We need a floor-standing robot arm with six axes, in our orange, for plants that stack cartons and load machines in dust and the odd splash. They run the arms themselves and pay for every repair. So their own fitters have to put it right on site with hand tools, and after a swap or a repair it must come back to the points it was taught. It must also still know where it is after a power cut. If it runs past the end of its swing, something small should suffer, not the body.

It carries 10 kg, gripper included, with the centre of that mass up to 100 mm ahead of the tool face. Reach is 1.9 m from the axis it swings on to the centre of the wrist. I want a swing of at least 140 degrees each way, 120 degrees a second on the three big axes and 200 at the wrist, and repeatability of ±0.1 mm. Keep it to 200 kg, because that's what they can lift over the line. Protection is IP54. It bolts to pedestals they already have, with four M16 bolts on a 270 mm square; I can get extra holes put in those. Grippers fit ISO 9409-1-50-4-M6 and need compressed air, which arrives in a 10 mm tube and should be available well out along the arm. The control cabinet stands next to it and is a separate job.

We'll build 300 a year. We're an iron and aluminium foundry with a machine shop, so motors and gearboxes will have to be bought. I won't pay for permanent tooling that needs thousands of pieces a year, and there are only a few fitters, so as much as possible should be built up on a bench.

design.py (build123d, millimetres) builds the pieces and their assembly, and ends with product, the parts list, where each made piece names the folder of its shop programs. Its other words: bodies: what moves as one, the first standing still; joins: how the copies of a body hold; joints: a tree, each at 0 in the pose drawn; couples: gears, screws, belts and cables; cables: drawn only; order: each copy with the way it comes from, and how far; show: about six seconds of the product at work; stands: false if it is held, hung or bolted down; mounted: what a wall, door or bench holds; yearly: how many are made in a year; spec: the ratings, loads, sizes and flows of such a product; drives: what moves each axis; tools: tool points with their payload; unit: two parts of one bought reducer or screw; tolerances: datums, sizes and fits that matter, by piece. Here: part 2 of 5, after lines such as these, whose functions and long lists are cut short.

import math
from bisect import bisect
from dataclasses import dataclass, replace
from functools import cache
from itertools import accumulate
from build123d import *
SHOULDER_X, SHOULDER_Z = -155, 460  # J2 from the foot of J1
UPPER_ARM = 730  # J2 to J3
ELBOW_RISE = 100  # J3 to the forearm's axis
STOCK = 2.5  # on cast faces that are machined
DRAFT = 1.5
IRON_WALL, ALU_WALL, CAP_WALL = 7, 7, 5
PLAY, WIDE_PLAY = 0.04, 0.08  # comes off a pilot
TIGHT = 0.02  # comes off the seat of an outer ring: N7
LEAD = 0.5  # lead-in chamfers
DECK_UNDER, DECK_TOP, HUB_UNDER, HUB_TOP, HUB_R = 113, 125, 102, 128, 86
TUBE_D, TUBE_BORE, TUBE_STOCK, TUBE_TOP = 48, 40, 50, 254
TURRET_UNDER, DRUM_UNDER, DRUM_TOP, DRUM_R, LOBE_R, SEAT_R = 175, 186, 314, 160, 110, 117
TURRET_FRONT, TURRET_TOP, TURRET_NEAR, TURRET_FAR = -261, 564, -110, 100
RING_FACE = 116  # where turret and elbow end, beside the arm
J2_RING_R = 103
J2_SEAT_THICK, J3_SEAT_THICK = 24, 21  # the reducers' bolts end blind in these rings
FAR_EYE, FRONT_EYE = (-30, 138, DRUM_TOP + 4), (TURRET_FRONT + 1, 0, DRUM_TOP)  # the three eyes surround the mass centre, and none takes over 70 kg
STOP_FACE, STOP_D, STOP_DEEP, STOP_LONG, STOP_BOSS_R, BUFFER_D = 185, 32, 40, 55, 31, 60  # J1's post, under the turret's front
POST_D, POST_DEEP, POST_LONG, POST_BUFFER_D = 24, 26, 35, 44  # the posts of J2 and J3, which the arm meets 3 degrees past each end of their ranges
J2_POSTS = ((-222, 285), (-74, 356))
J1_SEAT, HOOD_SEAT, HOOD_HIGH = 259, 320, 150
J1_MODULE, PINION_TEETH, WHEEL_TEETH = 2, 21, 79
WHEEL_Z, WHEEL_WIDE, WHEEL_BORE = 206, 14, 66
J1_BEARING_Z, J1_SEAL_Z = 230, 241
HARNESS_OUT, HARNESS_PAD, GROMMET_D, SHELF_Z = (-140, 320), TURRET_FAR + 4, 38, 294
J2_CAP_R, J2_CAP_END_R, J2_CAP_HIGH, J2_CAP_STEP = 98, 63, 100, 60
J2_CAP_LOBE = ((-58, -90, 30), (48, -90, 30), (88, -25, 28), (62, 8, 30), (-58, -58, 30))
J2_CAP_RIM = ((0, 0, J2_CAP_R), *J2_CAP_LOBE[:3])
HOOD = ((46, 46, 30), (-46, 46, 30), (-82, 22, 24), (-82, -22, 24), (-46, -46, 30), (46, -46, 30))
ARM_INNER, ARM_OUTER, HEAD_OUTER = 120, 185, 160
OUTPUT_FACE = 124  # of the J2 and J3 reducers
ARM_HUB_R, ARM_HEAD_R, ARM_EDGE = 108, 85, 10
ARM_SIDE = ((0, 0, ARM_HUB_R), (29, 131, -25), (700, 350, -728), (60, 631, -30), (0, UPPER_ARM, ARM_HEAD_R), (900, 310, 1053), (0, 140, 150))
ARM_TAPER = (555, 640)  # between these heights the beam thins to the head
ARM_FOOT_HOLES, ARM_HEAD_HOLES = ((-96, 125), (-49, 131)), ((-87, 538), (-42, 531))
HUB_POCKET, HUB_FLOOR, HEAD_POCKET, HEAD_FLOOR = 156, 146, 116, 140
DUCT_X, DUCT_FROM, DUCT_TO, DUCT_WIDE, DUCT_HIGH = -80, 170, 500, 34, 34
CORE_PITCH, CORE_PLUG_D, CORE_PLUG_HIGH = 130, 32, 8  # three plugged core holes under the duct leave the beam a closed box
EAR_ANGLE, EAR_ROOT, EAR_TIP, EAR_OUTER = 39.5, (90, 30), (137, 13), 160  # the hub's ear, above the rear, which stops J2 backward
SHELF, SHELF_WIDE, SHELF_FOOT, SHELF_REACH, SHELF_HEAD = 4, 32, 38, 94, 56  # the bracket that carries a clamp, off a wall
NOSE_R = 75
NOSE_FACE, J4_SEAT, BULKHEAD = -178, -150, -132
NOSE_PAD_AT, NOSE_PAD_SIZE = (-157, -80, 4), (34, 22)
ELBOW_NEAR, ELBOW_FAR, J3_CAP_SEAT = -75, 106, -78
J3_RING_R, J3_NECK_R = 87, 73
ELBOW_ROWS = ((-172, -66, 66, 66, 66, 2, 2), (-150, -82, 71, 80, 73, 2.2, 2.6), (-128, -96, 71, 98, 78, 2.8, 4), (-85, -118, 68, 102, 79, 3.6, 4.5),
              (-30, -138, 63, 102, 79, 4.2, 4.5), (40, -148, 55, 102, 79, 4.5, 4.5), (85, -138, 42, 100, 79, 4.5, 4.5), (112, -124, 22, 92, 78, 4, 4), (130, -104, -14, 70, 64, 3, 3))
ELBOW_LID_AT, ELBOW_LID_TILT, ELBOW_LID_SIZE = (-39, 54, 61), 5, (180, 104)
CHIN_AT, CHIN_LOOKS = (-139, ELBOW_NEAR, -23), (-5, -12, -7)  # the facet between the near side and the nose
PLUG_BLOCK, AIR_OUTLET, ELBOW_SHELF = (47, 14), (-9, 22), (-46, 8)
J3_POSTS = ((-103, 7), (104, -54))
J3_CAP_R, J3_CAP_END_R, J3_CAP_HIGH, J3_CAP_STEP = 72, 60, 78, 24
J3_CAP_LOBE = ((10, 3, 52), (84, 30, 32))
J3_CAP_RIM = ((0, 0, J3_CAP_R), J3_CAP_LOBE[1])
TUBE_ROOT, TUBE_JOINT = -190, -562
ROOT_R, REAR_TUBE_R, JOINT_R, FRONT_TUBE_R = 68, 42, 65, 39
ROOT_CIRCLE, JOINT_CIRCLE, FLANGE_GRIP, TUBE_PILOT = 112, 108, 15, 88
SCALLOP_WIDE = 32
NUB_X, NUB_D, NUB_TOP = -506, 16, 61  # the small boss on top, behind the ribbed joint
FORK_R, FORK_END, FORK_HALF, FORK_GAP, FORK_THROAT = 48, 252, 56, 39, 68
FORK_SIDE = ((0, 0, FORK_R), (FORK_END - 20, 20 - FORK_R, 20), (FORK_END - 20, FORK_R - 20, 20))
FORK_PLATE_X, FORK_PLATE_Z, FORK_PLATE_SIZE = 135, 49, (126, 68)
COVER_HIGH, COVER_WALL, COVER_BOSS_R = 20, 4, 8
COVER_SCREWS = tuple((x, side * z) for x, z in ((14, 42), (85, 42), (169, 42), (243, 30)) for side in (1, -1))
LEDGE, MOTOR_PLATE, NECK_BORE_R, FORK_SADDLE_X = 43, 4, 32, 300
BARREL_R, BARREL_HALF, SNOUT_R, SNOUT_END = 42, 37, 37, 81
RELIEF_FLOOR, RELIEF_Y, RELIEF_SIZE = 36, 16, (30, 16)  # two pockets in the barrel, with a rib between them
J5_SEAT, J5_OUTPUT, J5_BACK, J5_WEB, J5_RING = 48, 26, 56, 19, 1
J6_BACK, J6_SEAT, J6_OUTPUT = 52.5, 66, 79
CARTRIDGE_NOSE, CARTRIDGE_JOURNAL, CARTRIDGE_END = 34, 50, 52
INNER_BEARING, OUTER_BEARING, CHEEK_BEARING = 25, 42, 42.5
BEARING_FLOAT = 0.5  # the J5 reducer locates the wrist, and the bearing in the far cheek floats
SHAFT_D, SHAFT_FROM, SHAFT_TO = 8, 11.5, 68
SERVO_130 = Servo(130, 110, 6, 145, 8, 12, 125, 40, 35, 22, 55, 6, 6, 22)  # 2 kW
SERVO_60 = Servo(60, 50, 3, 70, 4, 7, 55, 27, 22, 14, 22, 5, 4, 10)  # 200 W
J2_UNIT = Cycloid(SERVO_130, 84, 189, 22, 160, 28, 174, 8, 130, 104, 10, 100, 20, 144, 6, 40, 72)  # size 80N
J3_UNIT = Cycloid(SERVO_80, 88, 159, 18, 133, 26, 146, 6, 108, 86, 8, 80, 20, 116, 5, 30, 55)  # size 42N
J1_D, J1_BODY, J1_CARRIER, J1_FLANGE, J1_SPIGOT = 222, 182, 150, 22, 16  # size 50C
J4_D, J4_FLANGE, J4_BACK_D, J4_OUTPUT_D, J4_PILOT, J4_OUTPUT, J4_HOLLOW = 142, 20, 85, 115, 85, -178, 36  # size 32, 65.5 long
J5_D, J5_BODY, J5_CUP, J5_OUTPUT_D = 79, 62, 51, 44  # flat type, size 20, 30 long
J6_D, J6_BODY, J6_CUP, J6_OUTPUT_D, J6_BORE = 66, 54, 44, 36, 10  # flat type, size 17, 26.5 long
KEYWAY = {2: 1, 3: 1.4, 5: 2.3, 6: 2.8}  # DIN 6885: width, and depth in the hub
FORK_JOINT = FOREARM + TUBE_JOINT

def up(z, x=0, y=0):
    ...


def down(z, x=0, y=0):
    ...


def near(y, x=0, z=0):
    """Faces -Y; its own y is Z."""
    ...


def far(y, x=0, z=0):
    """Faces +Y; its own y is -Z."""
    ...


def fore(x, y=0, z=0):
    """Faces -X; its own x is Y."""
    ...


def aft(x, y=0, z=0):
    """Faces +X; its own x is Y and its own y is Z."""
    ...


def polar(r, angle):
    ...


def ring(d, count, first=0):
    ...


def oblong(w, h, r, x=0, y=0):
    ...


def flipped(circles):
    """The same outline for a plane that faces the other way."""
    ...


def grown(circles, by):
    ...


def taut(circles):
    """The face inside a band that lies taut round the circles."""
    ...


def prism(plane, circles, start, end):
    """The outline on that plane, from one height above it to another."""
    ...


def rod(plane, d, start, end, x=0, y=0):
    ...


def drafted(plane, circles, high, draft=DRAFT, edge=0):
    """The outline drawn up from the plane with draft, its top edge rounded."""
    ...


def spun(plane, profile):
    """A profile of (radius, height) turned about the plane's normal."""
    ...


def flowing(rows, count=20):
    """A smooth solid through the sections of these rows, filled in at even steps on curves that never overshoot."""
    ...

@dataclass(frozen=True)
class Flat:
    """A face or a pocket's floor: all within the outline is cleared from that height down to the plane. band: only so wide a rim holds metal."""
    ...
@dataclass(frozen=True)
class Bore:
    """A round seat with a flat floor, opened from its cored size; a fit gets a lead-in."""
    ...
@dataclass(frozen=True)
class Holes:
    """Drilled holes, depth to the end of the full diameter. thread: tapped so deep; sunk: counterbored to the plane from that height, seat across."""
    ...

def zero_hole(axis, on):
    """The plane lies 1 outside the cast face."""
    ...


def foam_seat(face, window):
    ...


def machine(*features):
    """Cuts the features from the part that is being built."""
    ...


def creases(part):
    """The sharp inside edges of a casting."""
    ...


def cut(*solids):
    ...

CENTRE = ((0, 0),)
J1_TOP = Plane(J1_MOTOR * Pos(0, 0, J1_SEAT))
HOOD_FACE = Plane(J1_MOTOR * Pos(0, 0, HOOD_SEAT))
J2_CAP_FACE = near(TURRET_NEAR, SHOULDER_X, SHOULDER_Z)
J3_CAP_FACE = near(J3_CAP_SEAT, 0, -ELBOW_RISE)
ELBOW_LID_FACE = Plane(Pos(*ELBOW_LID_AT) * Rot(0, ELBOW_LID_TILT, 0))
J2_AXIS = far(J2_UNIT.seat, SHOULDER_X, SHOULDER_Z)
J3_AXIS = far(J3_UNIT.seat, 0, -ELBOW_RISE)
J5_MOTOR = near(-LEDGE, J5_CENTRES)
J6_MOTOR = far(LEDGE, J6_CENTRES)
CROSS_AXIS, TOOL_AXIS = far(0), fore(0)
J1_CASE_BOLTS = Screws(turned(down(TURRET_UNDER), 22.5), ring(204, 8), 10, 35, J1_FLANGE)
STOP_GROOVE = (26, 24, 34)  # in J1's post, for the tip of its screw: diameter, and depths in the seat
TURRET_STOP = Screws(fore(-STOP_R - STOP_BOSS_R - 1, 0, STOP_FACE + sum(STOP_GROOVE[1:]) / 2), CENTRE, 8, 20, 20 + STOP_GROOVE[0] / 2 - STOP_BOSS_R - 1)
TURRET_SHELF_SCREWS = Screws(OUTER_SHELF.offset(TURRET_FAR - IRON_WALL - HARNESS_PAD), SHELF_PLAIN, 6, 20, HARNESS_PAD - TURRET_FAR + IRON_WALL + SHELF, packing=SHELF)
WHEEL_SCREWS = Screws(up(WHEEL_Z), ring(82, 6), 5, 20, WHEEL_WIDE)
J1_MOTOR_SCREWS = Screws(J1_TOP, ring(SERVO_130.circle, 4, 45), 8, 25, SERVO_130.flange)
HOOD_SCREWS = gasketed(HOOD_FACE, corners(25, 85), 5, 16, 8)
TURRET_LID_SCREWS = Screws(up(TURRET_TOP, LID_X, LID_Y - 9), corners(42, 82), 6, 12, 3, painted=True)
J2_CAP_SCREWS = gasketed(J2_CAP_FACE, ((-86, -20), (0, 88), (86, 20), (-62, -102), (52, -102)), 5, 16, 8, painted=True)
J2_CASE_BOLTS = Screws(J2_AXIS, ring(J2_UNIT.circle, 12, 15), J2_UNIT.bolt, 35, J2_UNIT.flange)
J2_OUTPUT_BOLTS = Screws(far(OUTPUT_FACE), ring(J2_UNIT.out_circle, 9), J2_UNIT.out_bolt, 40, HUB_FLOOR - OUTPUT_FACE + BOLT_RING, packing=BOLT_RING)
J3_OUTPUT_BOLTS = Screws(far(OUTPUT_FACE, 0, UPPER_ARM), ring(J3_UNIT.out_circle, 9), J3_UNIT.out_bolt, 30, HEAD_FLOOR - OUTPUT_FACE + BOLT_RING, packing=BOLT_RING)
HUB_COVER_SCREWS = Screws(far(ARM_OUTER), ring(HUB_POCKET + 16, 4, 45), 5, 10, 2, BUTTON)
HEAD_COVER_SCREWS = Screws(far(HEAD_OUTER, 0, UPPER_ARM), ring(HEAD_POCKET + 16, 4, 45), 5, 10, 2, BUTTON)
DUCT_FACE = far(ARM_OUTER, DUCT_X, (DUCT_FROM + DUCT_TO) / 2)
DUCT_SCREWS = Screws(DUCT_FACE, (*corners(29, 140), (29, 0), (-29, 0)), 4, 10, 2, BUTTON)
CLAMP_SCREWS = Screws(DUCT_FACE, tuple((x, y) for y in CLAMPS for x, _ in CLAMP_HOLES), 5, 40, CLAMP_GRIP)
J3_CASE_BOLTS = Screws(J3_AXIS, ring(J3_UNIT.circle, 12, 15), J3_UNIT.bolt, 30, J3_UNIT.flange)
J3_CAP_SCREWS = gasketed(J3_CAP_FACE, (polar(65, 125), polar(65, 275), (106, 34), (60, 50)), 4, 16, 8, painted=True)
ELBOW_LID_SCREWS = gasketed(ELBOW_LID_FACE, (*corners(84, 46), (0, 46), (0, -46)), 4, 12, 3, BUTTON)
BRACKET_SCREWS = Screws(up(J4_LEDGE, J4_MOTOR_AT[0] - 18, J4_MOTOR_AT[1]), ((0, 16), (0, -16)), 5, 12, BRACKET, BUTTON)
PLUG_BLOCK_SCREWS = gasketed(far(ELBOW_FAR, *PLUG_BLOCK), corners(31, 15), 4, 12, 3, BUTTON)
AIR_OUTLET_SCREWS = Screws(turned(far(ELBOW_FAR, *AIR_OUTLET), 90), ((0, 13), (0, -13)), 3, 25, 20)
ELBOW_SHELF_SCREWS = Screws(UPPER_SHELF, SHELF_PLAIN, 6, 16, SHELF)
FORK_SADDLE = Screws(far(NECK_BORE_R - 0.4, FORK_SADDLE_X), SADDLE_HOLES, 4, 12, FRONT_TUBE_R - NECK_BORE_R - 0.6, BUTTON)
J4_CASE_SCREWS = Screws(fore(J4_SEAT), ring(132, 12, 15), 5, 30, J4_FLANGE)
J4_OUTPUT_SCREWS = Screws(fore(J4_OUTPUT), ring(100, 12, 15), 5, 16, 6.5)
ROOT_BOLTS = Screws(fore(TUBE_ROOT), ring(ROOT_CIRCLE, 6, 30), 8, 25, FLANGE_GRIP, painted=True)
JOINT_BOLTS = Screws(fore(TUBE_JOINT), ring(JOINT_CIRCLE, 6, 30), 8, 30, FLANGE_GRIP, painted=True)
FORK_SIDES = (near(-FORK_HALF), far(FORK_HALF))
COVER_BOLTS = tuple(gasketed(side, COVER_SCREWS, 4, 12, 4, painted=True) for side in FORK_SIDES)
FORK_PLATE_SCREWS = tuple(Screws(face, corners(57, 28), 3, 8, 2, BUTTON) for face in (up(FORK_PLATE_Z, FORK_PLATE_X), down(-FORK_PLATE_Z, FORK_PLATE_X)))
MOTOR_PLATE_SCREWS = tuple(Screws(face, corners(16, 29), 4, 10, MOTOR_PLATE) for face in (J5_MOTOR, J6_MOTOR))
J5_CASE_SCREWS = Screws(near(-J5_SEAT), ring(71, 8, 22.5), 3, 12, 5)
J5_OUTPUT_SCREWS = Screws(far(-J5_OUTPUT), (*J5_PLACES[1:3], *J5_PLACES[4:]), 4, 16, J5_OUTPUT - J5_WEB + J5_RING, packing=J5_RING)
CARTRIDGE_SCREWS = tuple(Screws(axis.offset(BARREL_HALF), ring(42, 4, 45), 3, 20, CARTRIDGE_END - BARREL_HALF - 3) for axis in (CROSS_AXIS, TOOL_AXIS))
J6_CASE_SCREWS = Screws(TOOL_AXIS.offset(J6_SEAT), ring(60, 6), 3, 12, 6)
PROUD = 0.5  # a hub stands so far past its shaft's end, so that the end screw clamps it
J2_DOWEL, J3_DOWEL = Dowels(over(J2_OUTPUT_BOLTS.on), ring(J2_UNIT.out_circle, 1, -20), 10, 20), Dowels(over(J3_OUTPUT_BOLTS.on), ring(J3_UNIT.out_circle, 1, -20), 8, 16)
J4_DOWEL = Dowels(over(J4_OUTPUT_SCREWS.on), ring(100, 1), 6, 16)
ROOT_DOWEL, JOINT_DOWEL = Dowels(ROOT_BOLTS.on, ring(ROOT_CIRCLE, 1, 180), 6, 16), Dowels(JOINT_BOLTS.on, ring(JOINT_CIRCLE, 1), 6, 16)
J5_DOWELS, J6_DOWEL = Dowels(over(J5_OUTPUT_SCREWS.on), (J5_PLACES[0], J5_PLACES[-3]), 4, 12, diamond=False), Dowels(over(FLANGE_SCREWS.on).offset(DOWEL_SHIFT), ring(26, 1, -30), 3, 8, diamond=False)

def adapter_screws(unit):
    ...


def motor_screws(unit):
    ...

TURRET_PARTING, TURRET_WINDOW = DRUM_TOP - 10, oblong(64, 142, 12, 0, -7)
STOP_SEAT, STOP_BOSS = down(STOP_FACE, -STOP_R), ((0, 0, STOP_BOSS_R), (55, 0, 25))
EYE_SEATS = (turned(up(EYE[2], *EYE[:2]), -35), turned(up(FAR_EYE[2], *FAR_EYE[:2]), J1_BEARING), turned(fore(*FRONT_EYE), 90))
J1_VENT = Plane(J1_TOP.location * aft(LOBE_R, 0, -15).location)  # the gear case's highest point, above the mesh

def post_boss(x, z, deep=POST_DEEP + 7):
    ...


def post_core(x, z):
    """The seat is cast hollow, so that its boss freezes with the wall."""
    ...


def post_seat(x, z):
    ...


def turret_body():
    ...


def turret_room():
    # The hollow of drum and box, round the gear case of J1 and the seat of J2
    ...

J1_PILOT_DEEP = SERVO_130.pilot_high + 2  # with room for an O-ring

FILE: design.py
TURRET_CUTS = (
    Flat("underside", down(TURRET_UNDER), oblong(266, 240, 5, -13), tool=63),
    Bore("J1 reducer seat", down(TURRET_UNDER), J1_BODY, J1_SPIGOT + 2, J1_BODY - 2 * STOCK - 8),
    Flat("bearing boss", down(J1_BEARING_Z), ((0, 0, 46),), high=2, band=26),
    Bore("6812 bearing seat", down(J1_BEARING_Z), 78, 10, 44),  # H7: the outer ring stands still to its load, and slides in with the reducer
    Bore("relief for the inner ring", down(J1_SEAL_Z - 1), 72, 1, 44, fit=False),
    Bore("tube seal seat", down(J1_SEAL_Z), 62, 8, 44),
    Bore("tube way", down(J1_SEAL_Z + 8), TUBE_STOCK + 2, 6, 44, fit=False),
    J1_CASE_BOLTS.tapped("J1 case bolts"),
    Flat("stop face", STOP_SEAT, ((0, 0, STOP_BOSS_R + 2), (46, 0, 28))),
    Bore("stop seat", STOP_SEAT, STOP_D, STOP_DEEP, STOP_D - 2 * STOCK - 3),
    TURRET_STOP.tapped("stop post", through=STOP_BOSS_R + 1 - STOP_D / 2),
    Flat("lid face", TURRET_LID_SCREWS.on, oblong(150, 230, 5), high=5, tool=63),
    foam_seat(TURRET_LID_SCREWS.on, TURRET_WINDOW),
    TURRET_LID_SCREWS.tapped("lid"),
    Flat("hood face", HOOD_FACE, ((48, 70, 30), (-30, 72, 26), (-82, 22, 28), (-82, -22, 28), (-30, -72, 26), (48, -70, 30)), band=36),
    HOOD_SCREWS.tapped("hood"),
    Flat("J1 motor face", J1_TOP, oblong(134, 134, 25), band=36),
    Bore("J1 motor pilot", J1_TOP, SERVO_130.pilot, J1_PILOT_DEEP, above=STOCK),
    Bore("pinion well", J1_TOP.offset(-J1_PILOT_DEEP), 52, 58, fit=False),
    J1_MOTOR_SCREWS.tapped("J1 motor"),
    *(Flat("eye face", seat, ((0, 0, 16),)) for seat in EYE_SEATS[:2]),
    *(Holes("lifting eye", seat, CENTRE, 10, 23, 20) for seat in EYE_SEATS),
    Bore("J2 recess", far(RING_FACE, SHOULDER_X, SHOULDER_Z), J2_UNIT.d + 3, RING_FACE - J2_UNIT.seat, J2_UNIT.body - 2 * STOCK, fit=False, above=1),
    Bore("J2 reducer seat", J2_AXIS, J2_UNIT.body, J2_SEAT_THICK + 1, J2_UNIT.body - 2 * STOCK),
    J2_CASE_BOLTS.tapped("J2 case bolts"),
    Flat("grommet face", far(HARNESS_PAD, *HARNESS_OUT), ((0, 0, GROMMET_D / 2 + 6),)),
    Flat("bracket face", far(HARNESS_PAD, *HARNESS_OUT), oblong(SHELF_WIDE + 8, 80, 11, 0, 36)),
    Bore("grommet hole", far(HARNESS_PAD, *HARNESS_OUT), GROMMET_D, 15, fit=False),
    TURRET_SHELF_SCREWS.passing("clamp brackets"),
    *(feature for at in J2_POSTS for feature in post_seat(*at)),
    Flat("J2 cap face", J2_CAP_FACE, grown(J2_CAP_RIM, 2), band=52),
    J2_CAP_SCREWS.tapped("J2 cap"),
    Flat("front eye face", fore(*FRONT_EYE), oblong(50, 40, 11), high=5),
    Flat("front recess", fore(TURRET_FRONT + 5, 68, SHOULDER_Z + 25), oblong(46, 80, 11), high=4),
    Holes("J1 vent", J1_VENT, CENTRE, 10, LOBE_R - 22, 14),
    zero_hole("J1", near(-DRUM_R + 1, 0, DRUM_UNDER + 5)),
    zero_hole("J2", aft(SHOULDER_X + J2_RING_R + 1, RING_FACE - 7, SHOULDER_Z)),
)


def make_turret():
    with BuildPart() as turret:
        add(turret_body())
        cut(turret_room())
        machine(*TURRET_CUTS)
    return turret.part


# ================================================================ Motor caps: A356, each on its joint face
def cap_cuts(screws, outline, sunk):
    return Flat("joint face", down(0), outline, tool=63), screws.passing("screws", sunk, Plane.XY)


@cache
def j1_hood_body():
    with BuildPart() as body:
        add(drafted(up(-STOCK), HOOD, HOOD_HIGH + STOCK, DRAFT, 22))
        add(drafted(up(-STOCK), oblong(68, 188, 9), HOOD_SCREWS.thick + 1.5 + STOCK, 3))
        fillet(creases(body.part), 3)
    return body.part


@cache
def j1_hood_room():
    return drafted(up(-STOCK - 3), grown(HOOD, -CAP_WALL), HOOD_HIGH + STOCK + 3 - CAP_WALL, DRAFT, 17)


J1_HOOD_CUTS = cap_cuts(HOOD_SCREWS, oblong(200, 200, 5, -15), 3)


def make_j1_hood():
    with BuildPart() as hood:
        add(j1_hood_body())
        cut(j1_hood_room())
        machine(*J1_HOOD_CUTS)
    return hood.part


def cone_cap(profile, edge):
    """A round cap through (radius, height), with the rim of its flat end rounded."""
    solid = spun(Plane.XY, [(0, profile[0][1]), *profile, (0, profile[-1][1])])
    return solid.fillet(edge, solid.edges().filter_by(GeomType.CIRCLE).sort_by(Axis.Z)[-1:])


@cache
def j2_cap_body():
    with BuildPart() as body:
        add(cone_cap([(J2_CAP_R, -STOCK), (J2_CAP_R - 0.5, 8), (J2_CAP_END_R, J2_CAP_HIGH)], 9))
        add(drafted(up(-STOCK), J2_CAP_LOBE, J2_CAP_STEP + STOCK, 5, 9))
        fillet(creases(body.part), 6)
        cut(*(drafted(down(J2_CAP_HIGH), ((x, -y, 8.5), (1.3 * x, -1.3 * y, 8.5)), J2_CAP_HIGH - J2_CAP_SCREWS.thick - 1.5) for x, y in J2_CAP_SCREWS.points))
    return body.part


@cache
def j2_cap_room():
    with BuildPart() as room:
        add(cone_cap([(J2_CAP_R - 6, -STOCK - 3), (J2_CAP_R - 6.5, 8), (J2_CAP_END_R - 3.5, J2_CAP_HIGH - CAP_WALL)], 5))
        add(drafted(up(-STOCK - 3), grown(J2_CAP_LOBE, -CAP_WALL), J2_CAP_STEP + STOCK + 3 - CAP_WALL, 5, 5))
        cut(*(prism(Plane.XY, ((x, y, 11.5), (1.3 * x, 1.3 * y, 11.5)), -10, J2_CAP_HIGH) for x, y in J2_CAP_SCREWS.points))
    return room.part


J2_CAP_CUTS = cap_cuts(J2_CAP_SCREWS, oblong(225, 230, 5, 9, 11), 3)


def make_j2_cap():
    with BuildPart() as cap:
        add(j2_cap_body())
        cut(j2_cap_room())
        machine(*J2_CAP_CUTS)
    return cap.part


@cache
def j3_cap_body():
    with BuildPart() as body:
        add(cone_cap([(J3_CAP_R, -STOCK), (J3_CAP_R - 1, 12), (J3_CAP_R - 6, 20), (J3_CAP_END_R, J3_CAP_HIGH)], 7))
        add(drafted(up(-STOCK), J3_CAP_LOBE, J3_CAP_STEP + STOCK, 4, 8))
        fillet(creases(body.part), 6)
    return body.part


@cache
def j3_cap_room():
    with BuildPart() as room:
        add(cone_cap([(J3_CAP_R - 9, -STOCK - 3), (J3_CAP_END_R - 4.5, J3_CAP_HIGH - CAP_WALL)], 4))
        add(drafted(up(-STOCK - 3), grown(J3_CAP_LOBE, -6), J3_CAP_STEP + STOCK + 3 - CAP_WALL, 4, 4))
        cut(*(spun(up(0, x, y), [(0, -10), (7, -10), (9, 60), (0, 60)]) for x, y in J3_CAP_SCREWS.points))
    return room.part


J3_CAP_CUTS = cap_cuts(J3_CAP_SCREWS, oblong(200, 155, 5, 22), 62)


def make_j3_cap():
    with BuildPart() as cap:
        add(j3_cap_body())
        cut(j3_cap_room())
        machine(*J3_CAP_CUTS)
    return cap.part


# ================================================================ Upper arm: A356
ARM_PARTING, CORE_HOLES, CORE_D = 140, tuple(Plane(DUCT_FACE.location * Pos(0, k * CORE_PITCH)) for k in (-1, 0, 1)), CORE_PLUG_D - 2 * STOCK
EAR = tuple((*polar(at, EAR_ANGLE), r) for at, r in (EAR_ROOT, EAR_TIP))
GATE_PAD = (-157, 283)


def head_wedge(less):
    """What lies beyond the far side of the beam, which thins toward the head."""
    outer, head = ARM_OUTER - less, HEAD_OUTER - less
    rim = ((outer + 5, -300, 5), (300, -300, 5), (300, 900, 5), (head + 5, 900, 5), (head + 60, ARM_TAPER[1] + 9, 60), (outer - 60, ARM_TAPER[0] - 9, -60))
    return prism(aft(0), rim, -300, 300)


@cache
def upper_arm_body():
    with BuildPart() as outer_half:
        add(near(ARM_PARTING) * Solid.extrude_taper(taut(ARM_SIDE), Vector(0, 0, ARM_OUTER + 2 - ARM_PARTING), DRAFT).mirror(Plane.XY))
        cut(head_wedge(2))
        fillet([e for e in outer_half.edges() if min(v.Y for v in e.vertices()) > ARM_PARTING + 1 and abs(e.tangent_at().X) < 0.99999], ARM_EDGE)
    with BuildPart() as body:
        add(drafted(near(ARM_PARTING), ARM_SIDE, ARM_PARTING - ARM_INNER, DRAFT, ARM_EDGE))
        add(outer_half.part)
        add([drafted(near(ARM_PARTING), EAR, ARM_PARTING - ARM_INNER - 2, DRAFT, 3), drafted(far(ARM_PARTING), flipped(EAR), EAR_OUTER - ARM_PARTING, DRAFT, 3)])
        add(drafted(far(ARM_OUTER - 4), ((0, 0, HUB_POCKET / 2 + 18),), 4 + STOCK, 10))
        add(drafted(far(HEAD_OUTER - 4, 0, UPPER_ARM), ((0, 0, HEAD_POCKET / 2 + 16),), 4 + STOCK, 10))
        add(drafted(DUCT_FACE.offset(-4), oblong(80, DUCT_TO - DUCT_FROM + 40, 10), 4 + STOCK, 10))
        add(drafted(near(ARM_PARTING), oblong(20, 32, 3, GATE_PAD[0] + 8, GATE_PAD[1]), ARM_PARTING - ARM_INNER - 2, 2, 2))
        for z, d, floor, rim in ((0, HUB_POCKET, HUB_FLOOR, ARM_OUTER), (UPPER_ARM, HEAD_POCKET, HEAD_FLOOR, HEAD_OUTER)):  # bolt pockets
            cut(drafted(near(rim + STOCK + 1, 0, z), ((0, 0, d / 2),), rim + 1 - floor, 2))
    return body.part


@cache
def upper_arm_room():
    # The hollow of the beam with its core holes and bosses
    with BuildPart() as room:
        add(prism(near(ARM_INNER + ALU_WALL), grown(ARM_SIDE, -ALU_WALL - 1), ARM_INNER - ARM_OUTER, 0))
        cut(head_wedge(2 + ALU_WALL))
        cut(rod(near(0), 2 * ARM_HUB_R + 10, -200, 0) & prism(near(0), oblong(300, 240, 5, 0, -60), -200, 0))
        cut(rod(near(0), HUB_POCKET + 34, -200, 0), prism(near(0), oblong(300, 300, 5, 0, 808), -200, 0), rod(near(0, 0, UPPER_ARM), HEAD_POCKET + 32, -200, 0))
        cut(*(rod(near(0), 26, -ARM_INNER - 28, 0, x, z) for x, z in ARM_FOOT_HOLES), *(rod(near(0), 20, -ARM_INNER - 21, 0, x, z) for x, z in ARM_HEAD_HOLES))
        cut(*(rod(DUCT_FACE, 14, -18, 0, x, y) for x, y in DUCT_SCREWS.points + CLAMP_SCREWS.points))
        cut(*(prism(near(0), oblong(200, 6, 2, DUCT_X, z), -ARM_INNER - 22, 0) for z in (230, 335, 440)))
        add([rod(hole, CORE_D, -15, STOCK + 3) for hole in CORE_HOLES])
    return room.part


GREASE_PORTS = ring(44, 2, 90)
UPPER_ARM_CUTS = (
    Flat("hub cover face", HUB_COVER_SCREWS.on, ((0, 0, HUB_POCKET / 2 + 20),), band=22),
    Flat("head cover face", HEAD_COVER_SCREWS.on, ((0, 0, HEAD_POCKET / 2 + 18),), band=20),
    Flat("duct face", DUCT_FACE, oblong(84, DUCT_TO - DUCT_FROM + 44, 12), band=36),
    Flat("hub floor", far(HUB_FLOOR), ((0, 0, HUB_POCKET / 2 - 2),)),
    Flat("head floor", far(HEAD_FLOOR, 0, UPPER_ARM), ((0, 0, HEAD_POCKET / 2 - 2),)),
    J2_OUTPUT_BOLTS.passing("J2 output bolts"),
    J3_OUTPUT_BOLTS.passing("J3 output bolts"),
    Holes("J2 grease ports", far(HUB_FLOOR), GREASE_PORTS, 6, HUB_FLOOR - OUTPUT_FACE + 1, 10),
    Holes("J3 grease ports", far(HEAD_FLOOR, 0, UPPER_ARM), GREASE_PORTS, 6, HEAD_FLOOR - OUTPUT_FACE + 1, 10),
    HUB_COVER_SCREWS.tapped("hub cover"),
    HEAD_COVER_SCREWS.tapped("head cover"),
    DUCT_SCREWS.tapped("duct"),
    CLAMP_SCREWS.tapped("cable clamps"),
    *(Bore("core plug seat", hole, CORE_PLUG_D, CORE_PLUG_HIGH + 3, CORE_D) for hole in CORE_HOLES),
    Bore("J2 output pilot", near(ARM_INNER), J2_UNIT.carrier, OUTPUT_FACE - ARM_INNER),
    Bore("J3 output pilot", near(ARM_INNER, 0, UPPER_ARM), J3_UNIT.carrier, OUTPUT_FACE - ARM_INNER),
    J2_DOWEL.seated("J2 dowel"),
    J3_DOWEL.seated("J3 dowel"),
    zero_hole("J2", aft(ARM_HUB_R + 1, ARM_PARTING - 6)),
    zero_hole("J3", aft(ARM_HEAD_R + 1, ARM_PARTING - 6, UPPER_ARM)),
    Flat("gate pad", near(ARM_PARTING + 1, *GATE_PAD), oblong(24, 60, 11, -12), high=21),
    Holes("fixing holes at the foot", near(ARM_INNER + 3), ARM_FOOT_HOLES, 10, 18, 15, sunk=4, seat=17),
    Holes("fixing holes at the head", near(ARM_INNER + 1), ARM_HEAD_HOLES, 8, 14, 11, sunk=2, seat=11),
)


def make_upper_arm():
    with BuildPart() as arm:
        add(upper_arm_body())
        cut(upper_arm_room())
        machine(*UPPER_ARM_CUTS)
    return arm.part


# ================================================================ Elbow housing: A356
J3_CENTRE = far(0, 0, -ELBOW_RISE)
J3_WINDOW, PLUG_WINDOW = ((0, 0, 58), (76, 24, 16)), oblong(50, 36, 6)
CHIN = Plane(CHIN_AT, z_dir=CHIN_LOOKS)
ELBOW_DECK = ((-121, 61, 11), (-128, -30, 14), (70, -40, 18), (74, 32, 16), (41, 49, 10))  # the side view of the block under the lid


@cache
def elbow_body():
    with BuildPart() as body:
        add(flowing(ELBOW_ROWS))
        cut(prism(near(ELBOW_NEAR), oblong(600, 600, 5), 0, 30), rod(CHIN, 500, 0, 60))
        add(spun(J3_CENTRE, [(0, -110), (J3_NECK_R - 2.5, -110), (J3_RING_R + 2.5, RING_FACE + 20), (0, RING_FACE + 20)]))
        fillet(creases(body.part), 8)
        cut(rod(J3_CENTRE, 300, RING_FACE, 200), rod(J3_CENTRE, 300, -200, J3_CAP_SEAT))
        cut(*(rod(Plane((ELBOW_ROWS[-1][0] - 0.2, 0, 0), z_dir=(*polar(1, side), 0)), 400, 0, 20) for side in (DRAFT, -DRAFT)))
        add(spun(fore(0), [(0, 124), (NOSE_R - 7, 124), (NOSE_R + 0.5, 146), (NOSE_R, STOCK - NOSE_FACE), (0, STOCK - NOSE_FACE)]))
        add(drafted(near(NOSE_PAD_AT[1] + 12, NOSE_PAD_AT[0], NOSE_PAD_AT[2]), oblong(*NOSE_PAD_SIZE, 5), 12, 5, 2))
        add(drafted(J3_CAP_FACE.offset(-40), grown(J3_CAP_RIM, 1), 40 + STOCK, 1))
        add(drafted(far(0), flipped(ELBOW_DECK), ELBOW_FAR + STOCK, 1, 3))
        add([post_boss(*J3_POSTS[0]), post_boss(*J3_POSTS[1], deep=56)])
        cut(*(post_core(*at) for at in J3_POSTS))
    return body.part


@cache
def elbow_room():
    # The hollow for the J3 and J4 drives
    w = ALU_WALL
    rows = ((BULKHEAD, -80, 54, 87, 66, 2.7, 3.8), *((x, z0 + w + 2, z1 - w, a - w, b - w - 4, m, n) for x, z0, z1, a, b, m, n in ELBOW_ROWS[3:7]), (107, -118, 16, 84, 66, 4, 4), (122, -100, -16, 64, 56, 3, 3))
    with BuildPart() as room:
        add(flowing(rows))
        cut(rod(CHIN, 500, -w, 60))
        add(spun(J3_CENTRE, [(0, J3_CAP_SEAT + 12), (J3_NECK_R - w, J3_CAP_SEAT + 12), (J3_NECK_R + 6 - w, 20), (J3_RING_R - w - 2, 72), (0, 72)]))
        add(prism(far(0), flipped(((-110, 42, 10), (-119, -14, 10), (64, -14, 10), (64, 23, 10), (36, 41, 10))), 16, ELBOW_FAR - 10))
        cut(rod(J3_CENTRE, 2 * J3_RING_R - 2, J3_UNIT.seat - J3_SEAT_THICK, RING_FACE))
        cut(prism(ELBOW_LID_FACE, oblong(*ELBOW_LID_SIZE, 6), -18, 0))
        add(prism(ELBOW_LID_FACE, oblong(142, 80, 4, 8), -40, STOCK + 5))
        add(prism(J3_CAP_FACE, grown(J3_CAP_RIM, -w), -25, -w - 1))  # the cap's rim is no heavier than the wall that feeds it
        cut(*J3_CAP_SCREWS.bosses(12, 15), *PLUG_BLOCK_SCREWS.bosses(11, 16), *ELBOW_SHELF_SCREWS.bosses(14, 21), *(post_boss(*at) for at in J3_POSTS))
        add(prism(J3_CAP_FACE, J3_WINDOW, -25, STOCK + 3))
        add(prism(PLUG_BLOCK_SCREWS.on, PLUG_WINDOW, -25, STOCK + 3))
        add(rod(J3_CENTRE, J3_UNIT.body - 2 * STOCK, 60, RING_FACE + 3))  # the recess is cast full, so that the risers feed the seat through it
        add(spun(fore(0), [(0, 120), (J4_BACK_D / 2 + 3, 120), (J4_BACK_D / 2 + 3, STOCK - J4_SEAT), (J4_D / 2 - STOCK, STOCK - J4_SEAT), (J4_D / 2 - STOCK, STOCK + 3 - NOSE_FACE), (0, STOCK + 3 - NOSE_FACE)]))
    return room.part


ELBOW_CUTS = (
    Flat("plug block face", PLUG_BLOCK_SCREWS.on, oblong(76, 48, 11), band=20),
    PLUG_BLOCK_SCREWS.tapped("plug block"),
    Flat("pad for air outlet and clamp bracket", far(ELBOW_FAR, *ELBOW_SHELF), oblong(76, 52, 11, 20, -19)),
    ELBOW_SHELF_SCREWS.tapped("clamp bracket"),
    *(feature for at in J3_POSTS for feature in post_seat(*at)),
    AIR_OUTLET_SCREWS.tapped("air outlet"),
    Bore("J3 recess", J3_CENTRE.offset(RING_FACE), J3_UNIT.d + 2, RING_FACE - J3_UNIT.seat, J3_UNIT.body - 2 * STOCK, fit=False, above=1),
    Bore("J3 reducer seat", J3_AXIS, J3_UNIT.body, J3_SEAT_THICK + 1, J3_UNIT.body - 2 * STOCK),
    J3_CASE_BOLTS.tapped("J3 case bolts"),
    Flat("J3 cap face", J3_CAP_FACE, grown(J3_CAP_RIM, 2.5), band=24),
    J3_CAP_SCREWS.tapped("J3 cap"),
    Flat("nose", fore(NOSE_FACE), ((0, 0, NOSE_R + 8),), band=20),
    Bore("J4 reducer seat", fore(NOSE_FACE), J4_D, J4_SEAT - NOSE_FACE, J4_BACK_D + 6),
    J4_CASE_SCREWS.tapped("J4 case screws"),
    Flat("lid face", ELBOW_LID_FACE, oblong(ELBOW_LID_SIZE[0] + 6, ELBOW_LID_SIZE[1] + 12, 11, 0, 2), high=9, band=40),
    ELBOW_LID_SCREWS.tapped("lid"),
    Flat("bracket ledge", BRACKET_SCREWS.on, oblong(28, 72, 6, 4), high=13, tool=10),
    BRACKET_SCREWS.tapped("J4 bracket", through=10),
    zero_hole("J3", aft(J3_RING_R + 2, RING_FACE - 7, -ELBOW_RISE)),
    zero_hole("J4", up(NOSE_R + 1, J4_SEAT + 4)),
)


def make_elbow_housing():
    with BuildPart() as elbow:
        add(elbow_body())
        cut(elbow_room())
        machine(*ELBOW_CUTS)
    return elbow.part


# ================================================================ Forearm tube and fork: A356
def scallops(screws, floor, long):
    """A pocket for each bolt head, milled from the side; the bolt's seat is its end wall."""
    heads = screws.on.offset(screws.grip)
    ways = [heads.from_local_coords((x, y)) - heads.origin for x, y in screws.points]
    planes = [Plane(heads.origin + way.normalized() * floor, heads.z_dir, way) for way in ways]
    return tuple(Flat(f"scallop {k + 1}", plane, oblong(long, SCALLOP_WIDE, 6, long / 2), high=ROOT_R - floor + 1, tool=10) for k, plane in enumerate(planes))


@cache
def forearm_tube_body():
    root, joint = TUBE_ROOT + STOCK, TUBE_JOINT - STOCK
    with BuildPart() as body:
        with BuildSketch():
            with BuildLine():
                Polyline((-212, ROOT_R - 1), (root, ROOT_R), (root, 0), (joint, 0), (joint, JOINT_R), (-546, JOINT_R))
                ThreePointArc((-546, JOINT_R), (-524, 60), (-502, 51))
                Polyline((-502, 51), (-497, REAR_TUBE_R + 1), (-400, REAR_TUBE_R))
                Spline((-400, REAR_TUBE_R), (-310, 46), (-255, 55), (-212, ROOT_R - 1), tangents=((1, 0), (1, 0.3)))
            make_face()
        revolve(axis=Axis.X)
        add(drafted(up(REAR_TUBE_R, NUB_X), ((0, 0, NUB_D / 2),), NUB_TOP - REAR_TUBE_R, 3, 3))
    return body.part


@cache
def forearm_tube_room():
    # The cable way
    r = REAR_TUBE_R - ALU_WALL
    return spun(aft(0), [(0, TUBE_JOINT - 6), (r + 5, TUBE_JOINT - 6), (r + 5, -510), (r, -490), (r, -400), (r + 4, -300), (r + 5, TUBE_ROOT + 6), (0, TUBE_ROOT + 6)])


PILOT_DEEP, TUBE_CORE = 4.6, 2 * (REAR_TUBE_R - ALU_WALL + 5)  # a spigot of 3 and an O-ring
FOREARM_TUBE_ENDS = (
    Flat("root face", aft(TUBE_ROOT), ((0, 0, ROOT_R + 3),)),
    Bore("root pilot", aft(TUBE_ROOT), TUBE_PILOT, PILOT_DEEP, TUBE_CORE),
    Flat("joint face", fore(TUBE_JOINT), ((0, 0, JOINT_R + 3),)),
    Bore("joint pilot", fore(TUBE_JOINT), TUBE_PILOT, PILOT_DEEP, TUBE_CORE),
)
FOREARM_TUBE_CUTS = scallops(ROOT_BOLTS, 47, 112)
FOREARM_TUBE_HOLES = (replace(ROOT_BOLTS.passing("root bolts"), on=aft(TUBE_ROOT)), JOINT_BOLTS.tapped("joint bolts"), ROOT_DOWEL.entered("root dowel"), JOINT_DOWEL.seated("joint dowel"))


def make_forearm_tube():
    with BuildPart() as tube:
        add(forearm_tube_body())
        cut(forearm_tube_room())
        machine(*FOREARM_TUBE_ENDS, *FOREARM_TUBE_CUTS, *FOREARM_TUBE_HOLES)
    return tube.part


MOTOR_ROOM, FORK_WINDOW, CHEEK_CORE, FORK_CORE = oblong(162, 74, 8, 157), oblong(100, 44, 8), 54, 76
FORK_BOLTS = replace(JOINT_BOLTS, on=fore(FORK_JOINT))
FORK_SPIGOT = [(TUBE_PILOT / 2 - WIDE_PLAY / 2, FORK_JOINT), (TUBE_PILOT / 2 - WIDE_PLAY / 2, FORK_JOINT + 3 - LEAD), (TUBE_PILOT / 2 - WIDE_PLAY / 2 - LEAD, FORK_JOINT + 3)]


@cache
def fork_body():
    end = FORK_JOINT + 3 + STOCK
    with BuildPart() as body:
        with BuildSketch():
            with BuildLine():
                Polyline((FORK_JOINT - 22, JOINT_R), (end, JOINT_R), (end, 0), (FORK_END - 10, 0), (FORK_END - 10, 46), (FORK_END + 4, 46), (FORK_END + 12, FRONT_TUBE_R), (366, FRONT_TUBE_R))
                ThreePointArc((366, FRONT_TUBE_R), (400, 55), (FORK_JOINT - 22, JOINT_R))
            make_face()
        revolve(axis=Axis.X)
        for side in (near(0), far(0)):
            add(drafted(side, grown(FORK_SIDE, 0.5), FORK_HALF + STOCK, 1))
        add(prism(up(0, FORK_PLATE_X), oblong(*FORK_PLATE_SIZE, 6), -FORK_PLATE_Z - STOCK, FORK_PLATE_Z + STOCK))
    return body.part

@cache
def fork_room():
    # The gap between the cheeks
    with BuildPart() as room:
        add(prism(near(0), MOTOR_ROOM, -FORK_HALF - STOCK - 3, FORK_HALF + STOCK + 3))
        for face in (J5_MOTOR, J6_MOTOR):
            cut(*(prism(face, oblong(58, 24, 3, 0, side * 34), -8, STOCK) for side in (1, -1)))
        add(prism(up(0, FORK_PLATE_X), FORK_WINDOW, -FORK_PLATE_Z - STOCK - 3, FORK_PLATE_Z + STOCK + 3))
        add(spun(aft(0), [(0, 225), (34, 225), (34, FORK_END - 8), (NECK_BORE_R, FORK_END + 10), (NECK_BORE_R, 375), (FORK_CORE / 2, 410), (FORK_CORE / 2, FORK_JOINT + 9), (0, FORK_JOINT + 9)]))
        add(prism(Plane.XY, oblong(FORK_THROAT + 56, 2 * FORK_GAP, 6, (FORK_THROAT - 56) / 2), -56, 56))
        add(rod(near(0), CHEEK_CORE, -FORK_HALF - STOCK - 3, FORK_HALF + STOCK + 3))
    return room.part


FORK_CUTS = (
    *(Flat("cover face", side, oblong(310, 104, 5, 101), tool=63) for side in FORK_SIDES),
    *(screws.tapped("cover") for screws in COVER_BOLTS),
    *(Flat("motor ledges", screws.on, oblong(62, 72, 6), tool=10, band=16) for screws in MOTOR_PLATE_SCREWS),
    *(screws.tapped("motor plate", through=8) for screws in MOTOR_PLATE_SCREWS),
    Bore("J5 recess", FORK_SIDES[0], J5_D + 0.5, FORK_HALF - J5_SEAT, CHEEK_CORE, fit=False),
    Bore("J5 reducer seat", near(-J5_SEAT), J5_BODY, J5_SEAT - FORK_GAP + 1, CHEEK_CORE),
    J5_CASE_SCREWS.tapped("J5 case screws", through=10),
    Bore("6810 bearing seat", FORK_SIDES[1], 65 - TIGHT, FORK_HALF - CHEEK_BEARING, CHEEK_CORE),
    Bore("bearing shoulder", far(CHEEK_BEARING), J5_BODY + 0.6, CHEEK_BEARING - FORK_GAP + 1, CHEEK_CORE, fit=False),
    *(Flat("plate face", screws.on, oblong(FORK_PLATE_SIZE[0] + 10, FORK_PLATE_SIZE[1] + 10, 11), band=20) for screws in FORK_PLATE_SCREWS),
    *(foam_seat(screws.on, FORK_WINDOW) for screws in FORK_PLATE_SCREWS),
    *(screws.tapped("plate") for screws in FORK_PLATE_SCREWS),
    FORK_SADDLE.passing("tie saddle", 2),
    *scallops(FORK_BOLTS, 44, 75),
)
FORK_HOLES = (replace(FORK_BOLTS.passing("joint bolts"), on=aft(FORK_JOINT)), replace(JOINT_DOWEL, on=FORK_BOLTS.on).entered("joint dowel"), zero_hole("J5", up(FORK_R + 1, 0, -J5_SEAT + 4)))


def make_fork():
    with BuildPart() as fork:
        add(fork_body())
        cut(fork_room())
        cut(spun(aft(0), [(JOINT_R + 5, FORK_JOINT), *FORK_SPIGOT, (0, FORK_JOINT + 3), (0, FORK_JOINT + 12), (JOINT_R + 5, FORK_JOINT + 12)]))
        machine(*FORK_CUTS, *FORK_HOLES)
    return fork.part


COVER_RIM = ((-2, 0, 45.5), (0, -2, 45.5), *grown(FORK_SIDE[1:], -0.5), (0, 2, 45.5))
COVER_FLAT = ((-4, 0, 12), (12, -24, 10), (232, -23, 11), (232, 23, 11), (12, 24, 10))


def bevelled(*levels):
    """A solid through outlines at their heights."""
    return Solid.make_loft([(up(z) * taut(outline)).outer_wire() for z, outline in levels], ruled=True)


@cache
def fork_cover_body():
    return bevelled((-STOCK, COVER_RIM), (6, grown(COVER_RIM, -0.5)), (COVER_HIGH, COVER_FLAT))


@cache
def fork_cover_room():
    with BuildPart() as room:
        add(bevelled((-STOCK - 3, grown(COVER_RIM, -9)), (2, grown(COVER_RIM, -9.5)), (COVER_HIGH - COVER_WALL, grown(COVER_FLAT, -2))))
        cut(*(spun(up(0, x, y), [(0, -10), (COVER_BOSS_R - 0.5, -10), (COVER_BOSS_R + 0.5, COVER_HIGH), (0, COVER_HIGH)]) for x, y in COVER_SCREWS))  # a boss round each counterbore
    return room.part


FORK_COVER_CUTS = cap_cuts(COVER_BOLTS[0], oblong(310, 104, 5, 102), COVER_HIGH - 3)


def make_fork_cover():
    with BuildPart() as cover:
        add(fork_cover_body())
        cut(fork_cover_room())
        machine(*FORK_COVER_CUTS)
    return cover.part


# ================================================================ Wrist body: A356
@cache
def wrist_body_body():
    with BuildPart() as body:
        side, end = BARREL_HALF + STOCK, SNOUT_END + STOCK
        add(spun(CROSS_AXIS, [(0, -side), (BARREL_R - 2.7, -side), (BARREL_R, 0), (BARREL_R - 2.7, side), (0, side)]))
        add(rod(TOOL_AXIS, 2 * SNOUT_R - 4, 0, end))
        fillet(creases(body.part), 3)
        add(spun(TOOL_AXIS, [(0, 46), (SNOUT_R - 2.5, 46), (SNOUT_R, 52), (SNOUT_R, end), (0, end)]))
    return body.part


@cache
def wrist_body_room():
    # The cored bores for the mitre pair
    with BuildPart() as room:
        add(rod(CROSS_AXIS, CARTRIDGE_NOSE - 2 * STOCK, STOCK - J5_WEB, BARREL_HALF + STOCK + 3))
        add(spun(TOOL_AXIS, [(0, 0), (14, 0), (14, BARREL_HALF + STOCK), (J6_BODY / 2 - STOCK, BARREL_HALF + STOCK), (J6_BODY / 2 - STOCK, SNOUT_END + STOCK + 3), (0, SNOUT_END + STOCK + 3)]))
    return room.part


WRIST_PORTS = (up(BARREL_R), down(-BARREL_R))  # grease goes in at one and out at the other, across the mitre pair
WRIST_BODY_CUTS = (
    Flat("far side", far(BARREL_HALF), ((0, 0, BARREL_R + 1),), band=30),
    Bore("cross cartridge seat", far(BARREL_HALF), CARTRIDGE_NOSE, BARREL_HALF + J5_WEB, CARTRIDGE_NOSE - 2 * STOCK),
    J5_OUTPUT_SCREWS.passing("J5 output screws"),
    CARTRIDGE_SCREWS[0].tapped("cross cartridge"),
    Flat("near side", near(-BARREL_HALF), ((0, 0, BARREL_R + 1),), band=14),
    Bore("room for the J5 reducer", near(-BARREL_HALF), J5_BODY + 2, 6, fit=False, above=STOCK),
    Bore("J5 output pilot", near(6 - BARREL_HALF), J5_OUTPUT_D, BARREL_HALF - 6 - J5_OUTPUT),
    Flat("snout", TOOL_AXIS.offset(SNOUT_END), ((0, 0, SNOUT_R + 3),), band=18),
    Bore("J6 recess", TOOL_AXIS.offset(SNOUT_END), J6_D + 0.5, SNOUT_END - J6_SEAT, J6_BODY - 2 * STOCK, fit=False),
    Bore("J6 reducer seat", TOOL_AXIS.offset(J6_SEAT), J6_BODY, J6_SEAT - BARREL_HALF, 28),
    Bore("tool cartridge seat", TOOL_AXIS.offset(BARREL_HALF), CARTRIDGE_NOSE, BARREL_HALF - 8, 28),
    CARTRIDGE_SCREWS[1].tapped("tool cartridge"),
    J6_CASE_SCREWS.tapped("J6 case screws"),
    replace(J5_DOWELS.seated("J5 dowels"), depth=J5_OUTPUT - J5_WEB + 1),
    *(Flat("relief", up(RELIEF_FLOOR, 0, side * RELIEF_Y), oblong(*RELIEF_SIZE, 6), high=BARREL_R - RELIEF_FLOOR + 1, tool=10) for side in (1, -1)),
    *(Holes("grease port", port, CENTRE, 6, BARREL_R - CARTRIDGE_NOSE / 2 + 1, 10) for port in WRIST_PORTS),
    zero_hole("J5", up(BARREL_R - 1, 0, 8 - BARREL_HALF)),
    zero_hole("J6", up(SNOUT_R + 1, 7 - J6_SEAT)),  # its mate is the tool's dowel hole
)


def make_wrist_body():
    with BuildPart() as wrist:
        add(wrist_body_body())
        cut(wrist_body_room())
        machine(*WRIST_BODY_CUTS)
    return wrist.part


def half_section(profile):
    return Plane.XZ * Face(Wire.make_polygon(profile))


def eased(*points):
    """A profile whose points (radius, height, chamfer) have their corners broken."""
    profile = []
    for before, (r, z, *c), after in zip((points[-1], *points), points, (*points[1:], points[0])):
        for other in (before, after) if c else ():
            long = math.dist(other[:2], (r, z))
            profile.append((round(r + (other[0] - r) * c[0] / long, 3), round(z + (other[1] - z) * c[0] / long, 3)))
        profile += [] if c else [(r, z)]
    return profile


def keyway(bore, key, start, end):
    return Solid.make_box(bore / 2 + KEYWAY[key], key, end - start, up(start, 0, -key / 2))


def gear_outline(module, teeth, backlash):
    """Involute teeth of 20 degrees, the first on +X."""
    pitch, angle = module * teeth / 2, math.radians(20)
    base, root, tip = pitch * math.cos(angle), pitch - 1.25 * module, pitch + module
    involute = lambda a: math.tan(a) - a
    half = lambda r: math.degrees((math.pi * module / 2 - backlash) / (2 * pitch) + involute(angle) - involute(math.acos(min(base / r, 1))))
    radii = [max(base, root) + (tip - max(base, root)) * (k / 5) ** 1.5 for k in range(6)]
    edges = []
    for k in range(teeth):
        a, b = 360 * k / teeth, 360 * (k + 1) / teeth
        edges += [Edge.make_spline([Vector(polar(r, a + side * half(r))) for r in radii]) for side in (-1, 1)]
        edges += [Edge.make_line(polar(root, a + side * half(root)), polar(base, a + side * half(root))) for side in (-1, 1) if base > root]
        edges += [Edge.make_three_point_arc(polar(tip, a - half(tip)), polar(tip, a), polar(tip, a + half(tip))),
                  Edge.make_three_point_arc(polar(root, a + half(root)), polar(root, (a + b) / 2), polar(root, b - half(root)))]
    return Face(Wire(edges))


TUBE_LONG, TUBE_SEAT = TUBE_TOP - HUB_UNDER, DECK_TOP - HUB_UNDER
CABLE_TUBE = eased((TUBE_BORE / 2, 0, 1), (TUBE_D / 2 + 0.03, 0, 1), (TUBE_D / 2 + 0.03, TUBE_SEAT), (TUBE_STOCK / 2 + 0.5, TUBE_SEAT), (TUBE_STOCK / 2 + 0.5, TUBE_SEAT + 6),
                   (TUBE_D / 2, TUBE_SEAT + 6), (TUBE_D / 2, TUBE_LONG, 1), (TUBE_BORE / 2, TUBE_LONG, 1))


def make_cable_tube():
    with BuildPart() as tube:
        revolve(half_section(CABLE_TUBE))
    return tube.part


# J1's post stays elastic to 18 kN, nearly three times the drive's peak. An overrun at full speed, reach and payload brings 375 J: the sleeve takes some 40 of them,
# and the post, which is of mild steel for this, the rest as it bends by 9 mm at 35 kN. The axis then stands at 173 degrees, and the post is changed.
STOP_POST = eased((0, -STOP_DEEP), (STOP_D / 2 - PLAY / 2, -STOP_DEEP, 1), (STOP_D / 2 - PLAY / 2, STOP_LONG - 4), (STOP_D / 2 + 3, STOP_LONG - 4), (STOP_D / 2 + 3, STOP_LONG, 1), (0, STOP_LONG))
BUFFER_POST = eased((0, -POST_DEEP), (POST_D / 2 + 0.03, -POST_DEEP, 1), (POST_D / 2 + 0.03, POST_LONG - 4), (POST_D / 2 + 3, POST_LONG - 4), (POST_D / 2 + 3, POST_LONG, 1), (0, POST_LONG))


def make_stop_post():
    with BuildPart() as post:
        revolve(half_section(STOP_POST))
        revolve(half_section(annulus(STOP_GROOVE[0], STOP_D + 1, -STOP_GROOVE[2], -STOP_GROOVE[1])), mode=Mode.SUBTRACT)
    return post.part


def make_buffer_post():
    with BuildPart() as post:
        revolve(half_section(BUFFER_POST))
    return post.part


BACKLASH = 0.1
WHEEL_TIP, PINION_TIP = (J1_MODULE * (teeth + 2) / 2 for teeth in (WHEEL_TEETH, PINION_TEETH))
J1_WHEEL = eased((WHEEL_BORE / 2, 0, LEAD), (WHEEL_TIP, 0), (WHEEL_TIP, WHEEL_WIDE), (WHEEL_BORE / 2, WHEEL_WIDE, LEAD))
J1_WHEEL_CUTS = (WHEEL_SCREWS.passing("screws", on=Plane.XY),)


def make_j1_wheel():
    with BuildPart() as wheel:
        extrude(gear_outline(J1_MODULE, WHEEL_TEETH, BACKLASH), WHEEL_WIDE, dir=(0, 0, 1))
        cut(spun(Plane.XY, [(0, -1), (WHEEL_BORE / 2 + 1.5, -1), (WHEEL_BORE / 2, LEAD), (WHEEL_BORE / 2, WHEEL_WIDE - LEAD), (WHEEL_BORE / 2 + 1.5, WHEEL_WIDE + 1), (0, WHEEL_WIDE + 1)]))
        machine(*J1_WHEEL_CUTS)
    return wheel.part


def shoulder(servo):
    """Where a hub seats on the motor's shaft."""
    return servo.pilot_high + 1 - (servo is SERVO_60) * 0.5


def hub_long(servo):
    return servo.shaft_long + PROUD - shoulder(servo)


PINION_LONG, PINION_WIDE, PINION_HUB = hub_long(SERVO_130), 19, 34
J1_PINION = eased((SERVO_130.shaft / 2, 0, LEAD), (PINION_HUB / 2, 0, LEAD), (PINION_HUB / 2, PINION_LONG - PINION_WIDE), (PINION_TIP, PINION_LONG - PINION_WIDE), (PINION_TIP, PINION_LONG), (SERVO_130.shaft / 2, PINION_LONG))


def make_j1_pinion():
    with BuildPart() as pinion:
        extrude(up(PINION_LONG - PINION_WIDE) * gear_outline(J1_MODULE, PINION_TEETH, BACKLASH), PINION_WIDE, dir=(0, 0, 1))
        Cylinder(SERVO_130.shaft / 2, 3 * PINION_LONG, mode=Mode.SUBTRACT)
        revolve(half_section([*J1_PINION[:4], (PINION_HUB / 2, PINION_LONG - PINION_WIDE), (SERVO_130.shaft / 2, PINION_LONG - PINION_WIDE)]))
        cut(keyway(SERVO_130.shaft, SERVO_130.key, -1, PINION_LONG + 1))
    return pinion.part


SEAL_WIDE = 7


def adapter_profile(unit):
    """The motor flange; the reducer's back is z = 0."""
    servo, back, seal = unit.servo, -unit.adapter, unit.hub / 2 + 6
    floor = back + servo.pilot_high + 0.5
    lip = floor + SEAL_WIDE + 1.5
    return eased((servo.pilot / 2, back, LEAD), (unit.body / 2 - 1, back, LEAD), (unit.body / 2 - 1, 0, LEAD), (unit.spigot / 2 - PLAY / 2, 0), (unit.spigot / 2 - PLAY / 2, 4, LEAD),
                 (seal - 3, 4), (seal - 3, lip), (seal, lip), (seal, floor, LEAD), (servo.pilot / 2, floor))


def grease_inlet(unit):
    """On the flange's rim, under the turret's lid or the elbow's: the grease crosses the whole reducer to the drain in the arm."""
    return Plane(Rot(0, 0, -105 if unit is J2_UNIT else -77) * aft(unit.body / 2 - 1, 0, -7).location)


def adapter_cuts(unit):
    """J3's motor screws stand under the O-ring of the reducer's back, so their holes are blind."""
    inlet, way = grease_inlet(unit), unit.spigot / 2 - 8
    return (motor_screws(unit).tapped("motor", through=unit.adapter * (unit is J2_UNIT), on=down(-unit.adapter)), adapter_screws(unit).passing("screws", unit.adapter - adapter_screws(unit).grip, down(0)),
            Holes("grease inlet", inlet, CENTRE, 6, unit.body / 2 - way + 2, 9), Holes("grease way", up(4), (tuple(inlet.z_dir * way)[:2],), 4, 11))


def motor_flange(unit):
    with BuildPart() as flange:
        revolve(half_section(adapter_profile(unit)))
        machine(*adapter_cuts(unit))
    return flange.part


def make_j2_motor_flange():
    return motor_flange(J2_UNIT)


def make_j3_motor_flange():
    return motor_flange(J3_UNIT)


SLEEVE_D, SLEEVE_BORE, SLEEVE_LONG = 27, 22, 94
J4_FRONT = J4_OUTPUT - TUBE_ROOT
J4_FLANGE_PROFILE = eased((SLEEVE_D / 2, 3), (J4_PILOT / 2, 3), (J4_PILOT / 2, 0, LEAD), (J4_OUTPUT_D / 2 + 5, 0), (J4_OUTPUT_D / 2 + 5, 1), (NOSE_R - 1, 1, LEAD), (NOSE_R - 1, 7), (ROOT_R + 1, J4_FRONT),
                          (TUBE_PILOT / 2 - WIDE_PLAY / 2, J4_FRONT), (TUBE_PILOT / 2 - WIDE_PLAY / 2, J4_FRONT + 3, LEAD), (SLEEVE_D / 2, J4_FRONT + 3, LEAD))
J4_FLANGE_CUTS = (J4_OUTPUT_SCREWS.passing("output screws", J4_FRONT - J4_OUTPUT_SCREWS.grip, Plane.XY), ROOT_BOLTS.tapped("forearm", through=J4_FRONT, on=up(J4_FRONT)),
                  J4_DOWEL.seated("output dowel", down(0)), ROOT_DOWEL.seated("root dowel", up(J4_FRONT)), zero_hole("J4", near(-NOSE_R, 0, 4.5)))


def make_j4_flange():
    with BuildPart() as flange:
        revolve(half_section(J4_FLANGE_PROFILE))
        machine(*J4_FLANGE_CUTS)
    return flange.part


SLEEVE = eased((SLEEVE_BORE / 2, -SLEEVE_LONG, 1), (SLEEVE_D / 2 - 0.3, -SLEEVE_LONG, LEAD), (SLEEVE_D / 2 - 0.3, -22), (SLEEVE_D / 2 + 0.03, -20), (SLEEVE_D / 2 + 0.03, 0), (15.5, 0), (15.5, 4, LEAD), (SLEEVE_BORE / 2, 4, 1))


def make_cable_sleeve():
    with BuildPart() as sleeve:
        revolve(half_section(SLEEVE))
    return sleeve.part


BEARING_608 = (8, 22, 7)
CARTRIDGE_BORE = BEARING_608[1] - TIGHT / 2
CLIP_AT, CLIP_GROOVE = OUTER_BEARING + 7, (23, 1.1)  # DIN 472 22 x 1
COLLAR_AT = CHEEK_BEARING + 7 + BEARING_FLOAT
CARTRIDGE = eased((9.5, INNER_BEARING - 1.5), (CARTRIDGE_NOSE / 2 - PLAY / 2, INNER_BEARING - 1.5, LEAD), (CARTRIDGE_NOSE / 2 - PLAY / 2, BARREL_HALF), (CARTRIDGE_JOURNAL / 2, BARREL_HALF, LEAD), (CARTRIDGE_JOURNAL / 2, COLLAR_AT),
                  (26.5, COLLAR_AT), (26.5, CARTRIDGE_END, 0.3), (CARTRIDGE_BORE / 2, CARTRIDGE_END, 0.3), (CARTRIDGE_BORE / 2, INNER_BEARING), (9.5, INNER_BEARING))
CARTRIDGE_CUTS = (CARTRIDGE_SCREWS[0].passing("screws", 3, up(BARREL_HALF)),)
NOSE_RING_AT, NOSE_GROOVE = 31, (30.8, 2.65)  # for an O-ring 30 x 2


def make_bearing_cartridge():
    with BuildPart() as cartridge:
        revolve(half_section(CARTRIDGE))
        cut(rod(Plane.XY, CLIP_GROOVE[0], CLIP_AT, CLIP_AT + CLIP_GROOVE[1]))
        revolve(half_section(annulus(NOSE_GROOVE[0], CARTRIDGE_NOSE + 1, NOSE_RING_AT - NOSE_GROOVE[1] / 2, NOSE_RING_AT + NOSE_GROOVE[1] / 2)), mode=Mode.SUBTRACT)
        machine(*CARTRIDGE_CUTS)
    return cartridge.part


COLLAR_D = 11  # runs in the lip seal between the bearings
KEY_LONG, KEY_AT = 8, (SHAFT_FROM + 7.5, SHAFT_TO - 8)  # DIN 6885 A 2 x 2 x 8
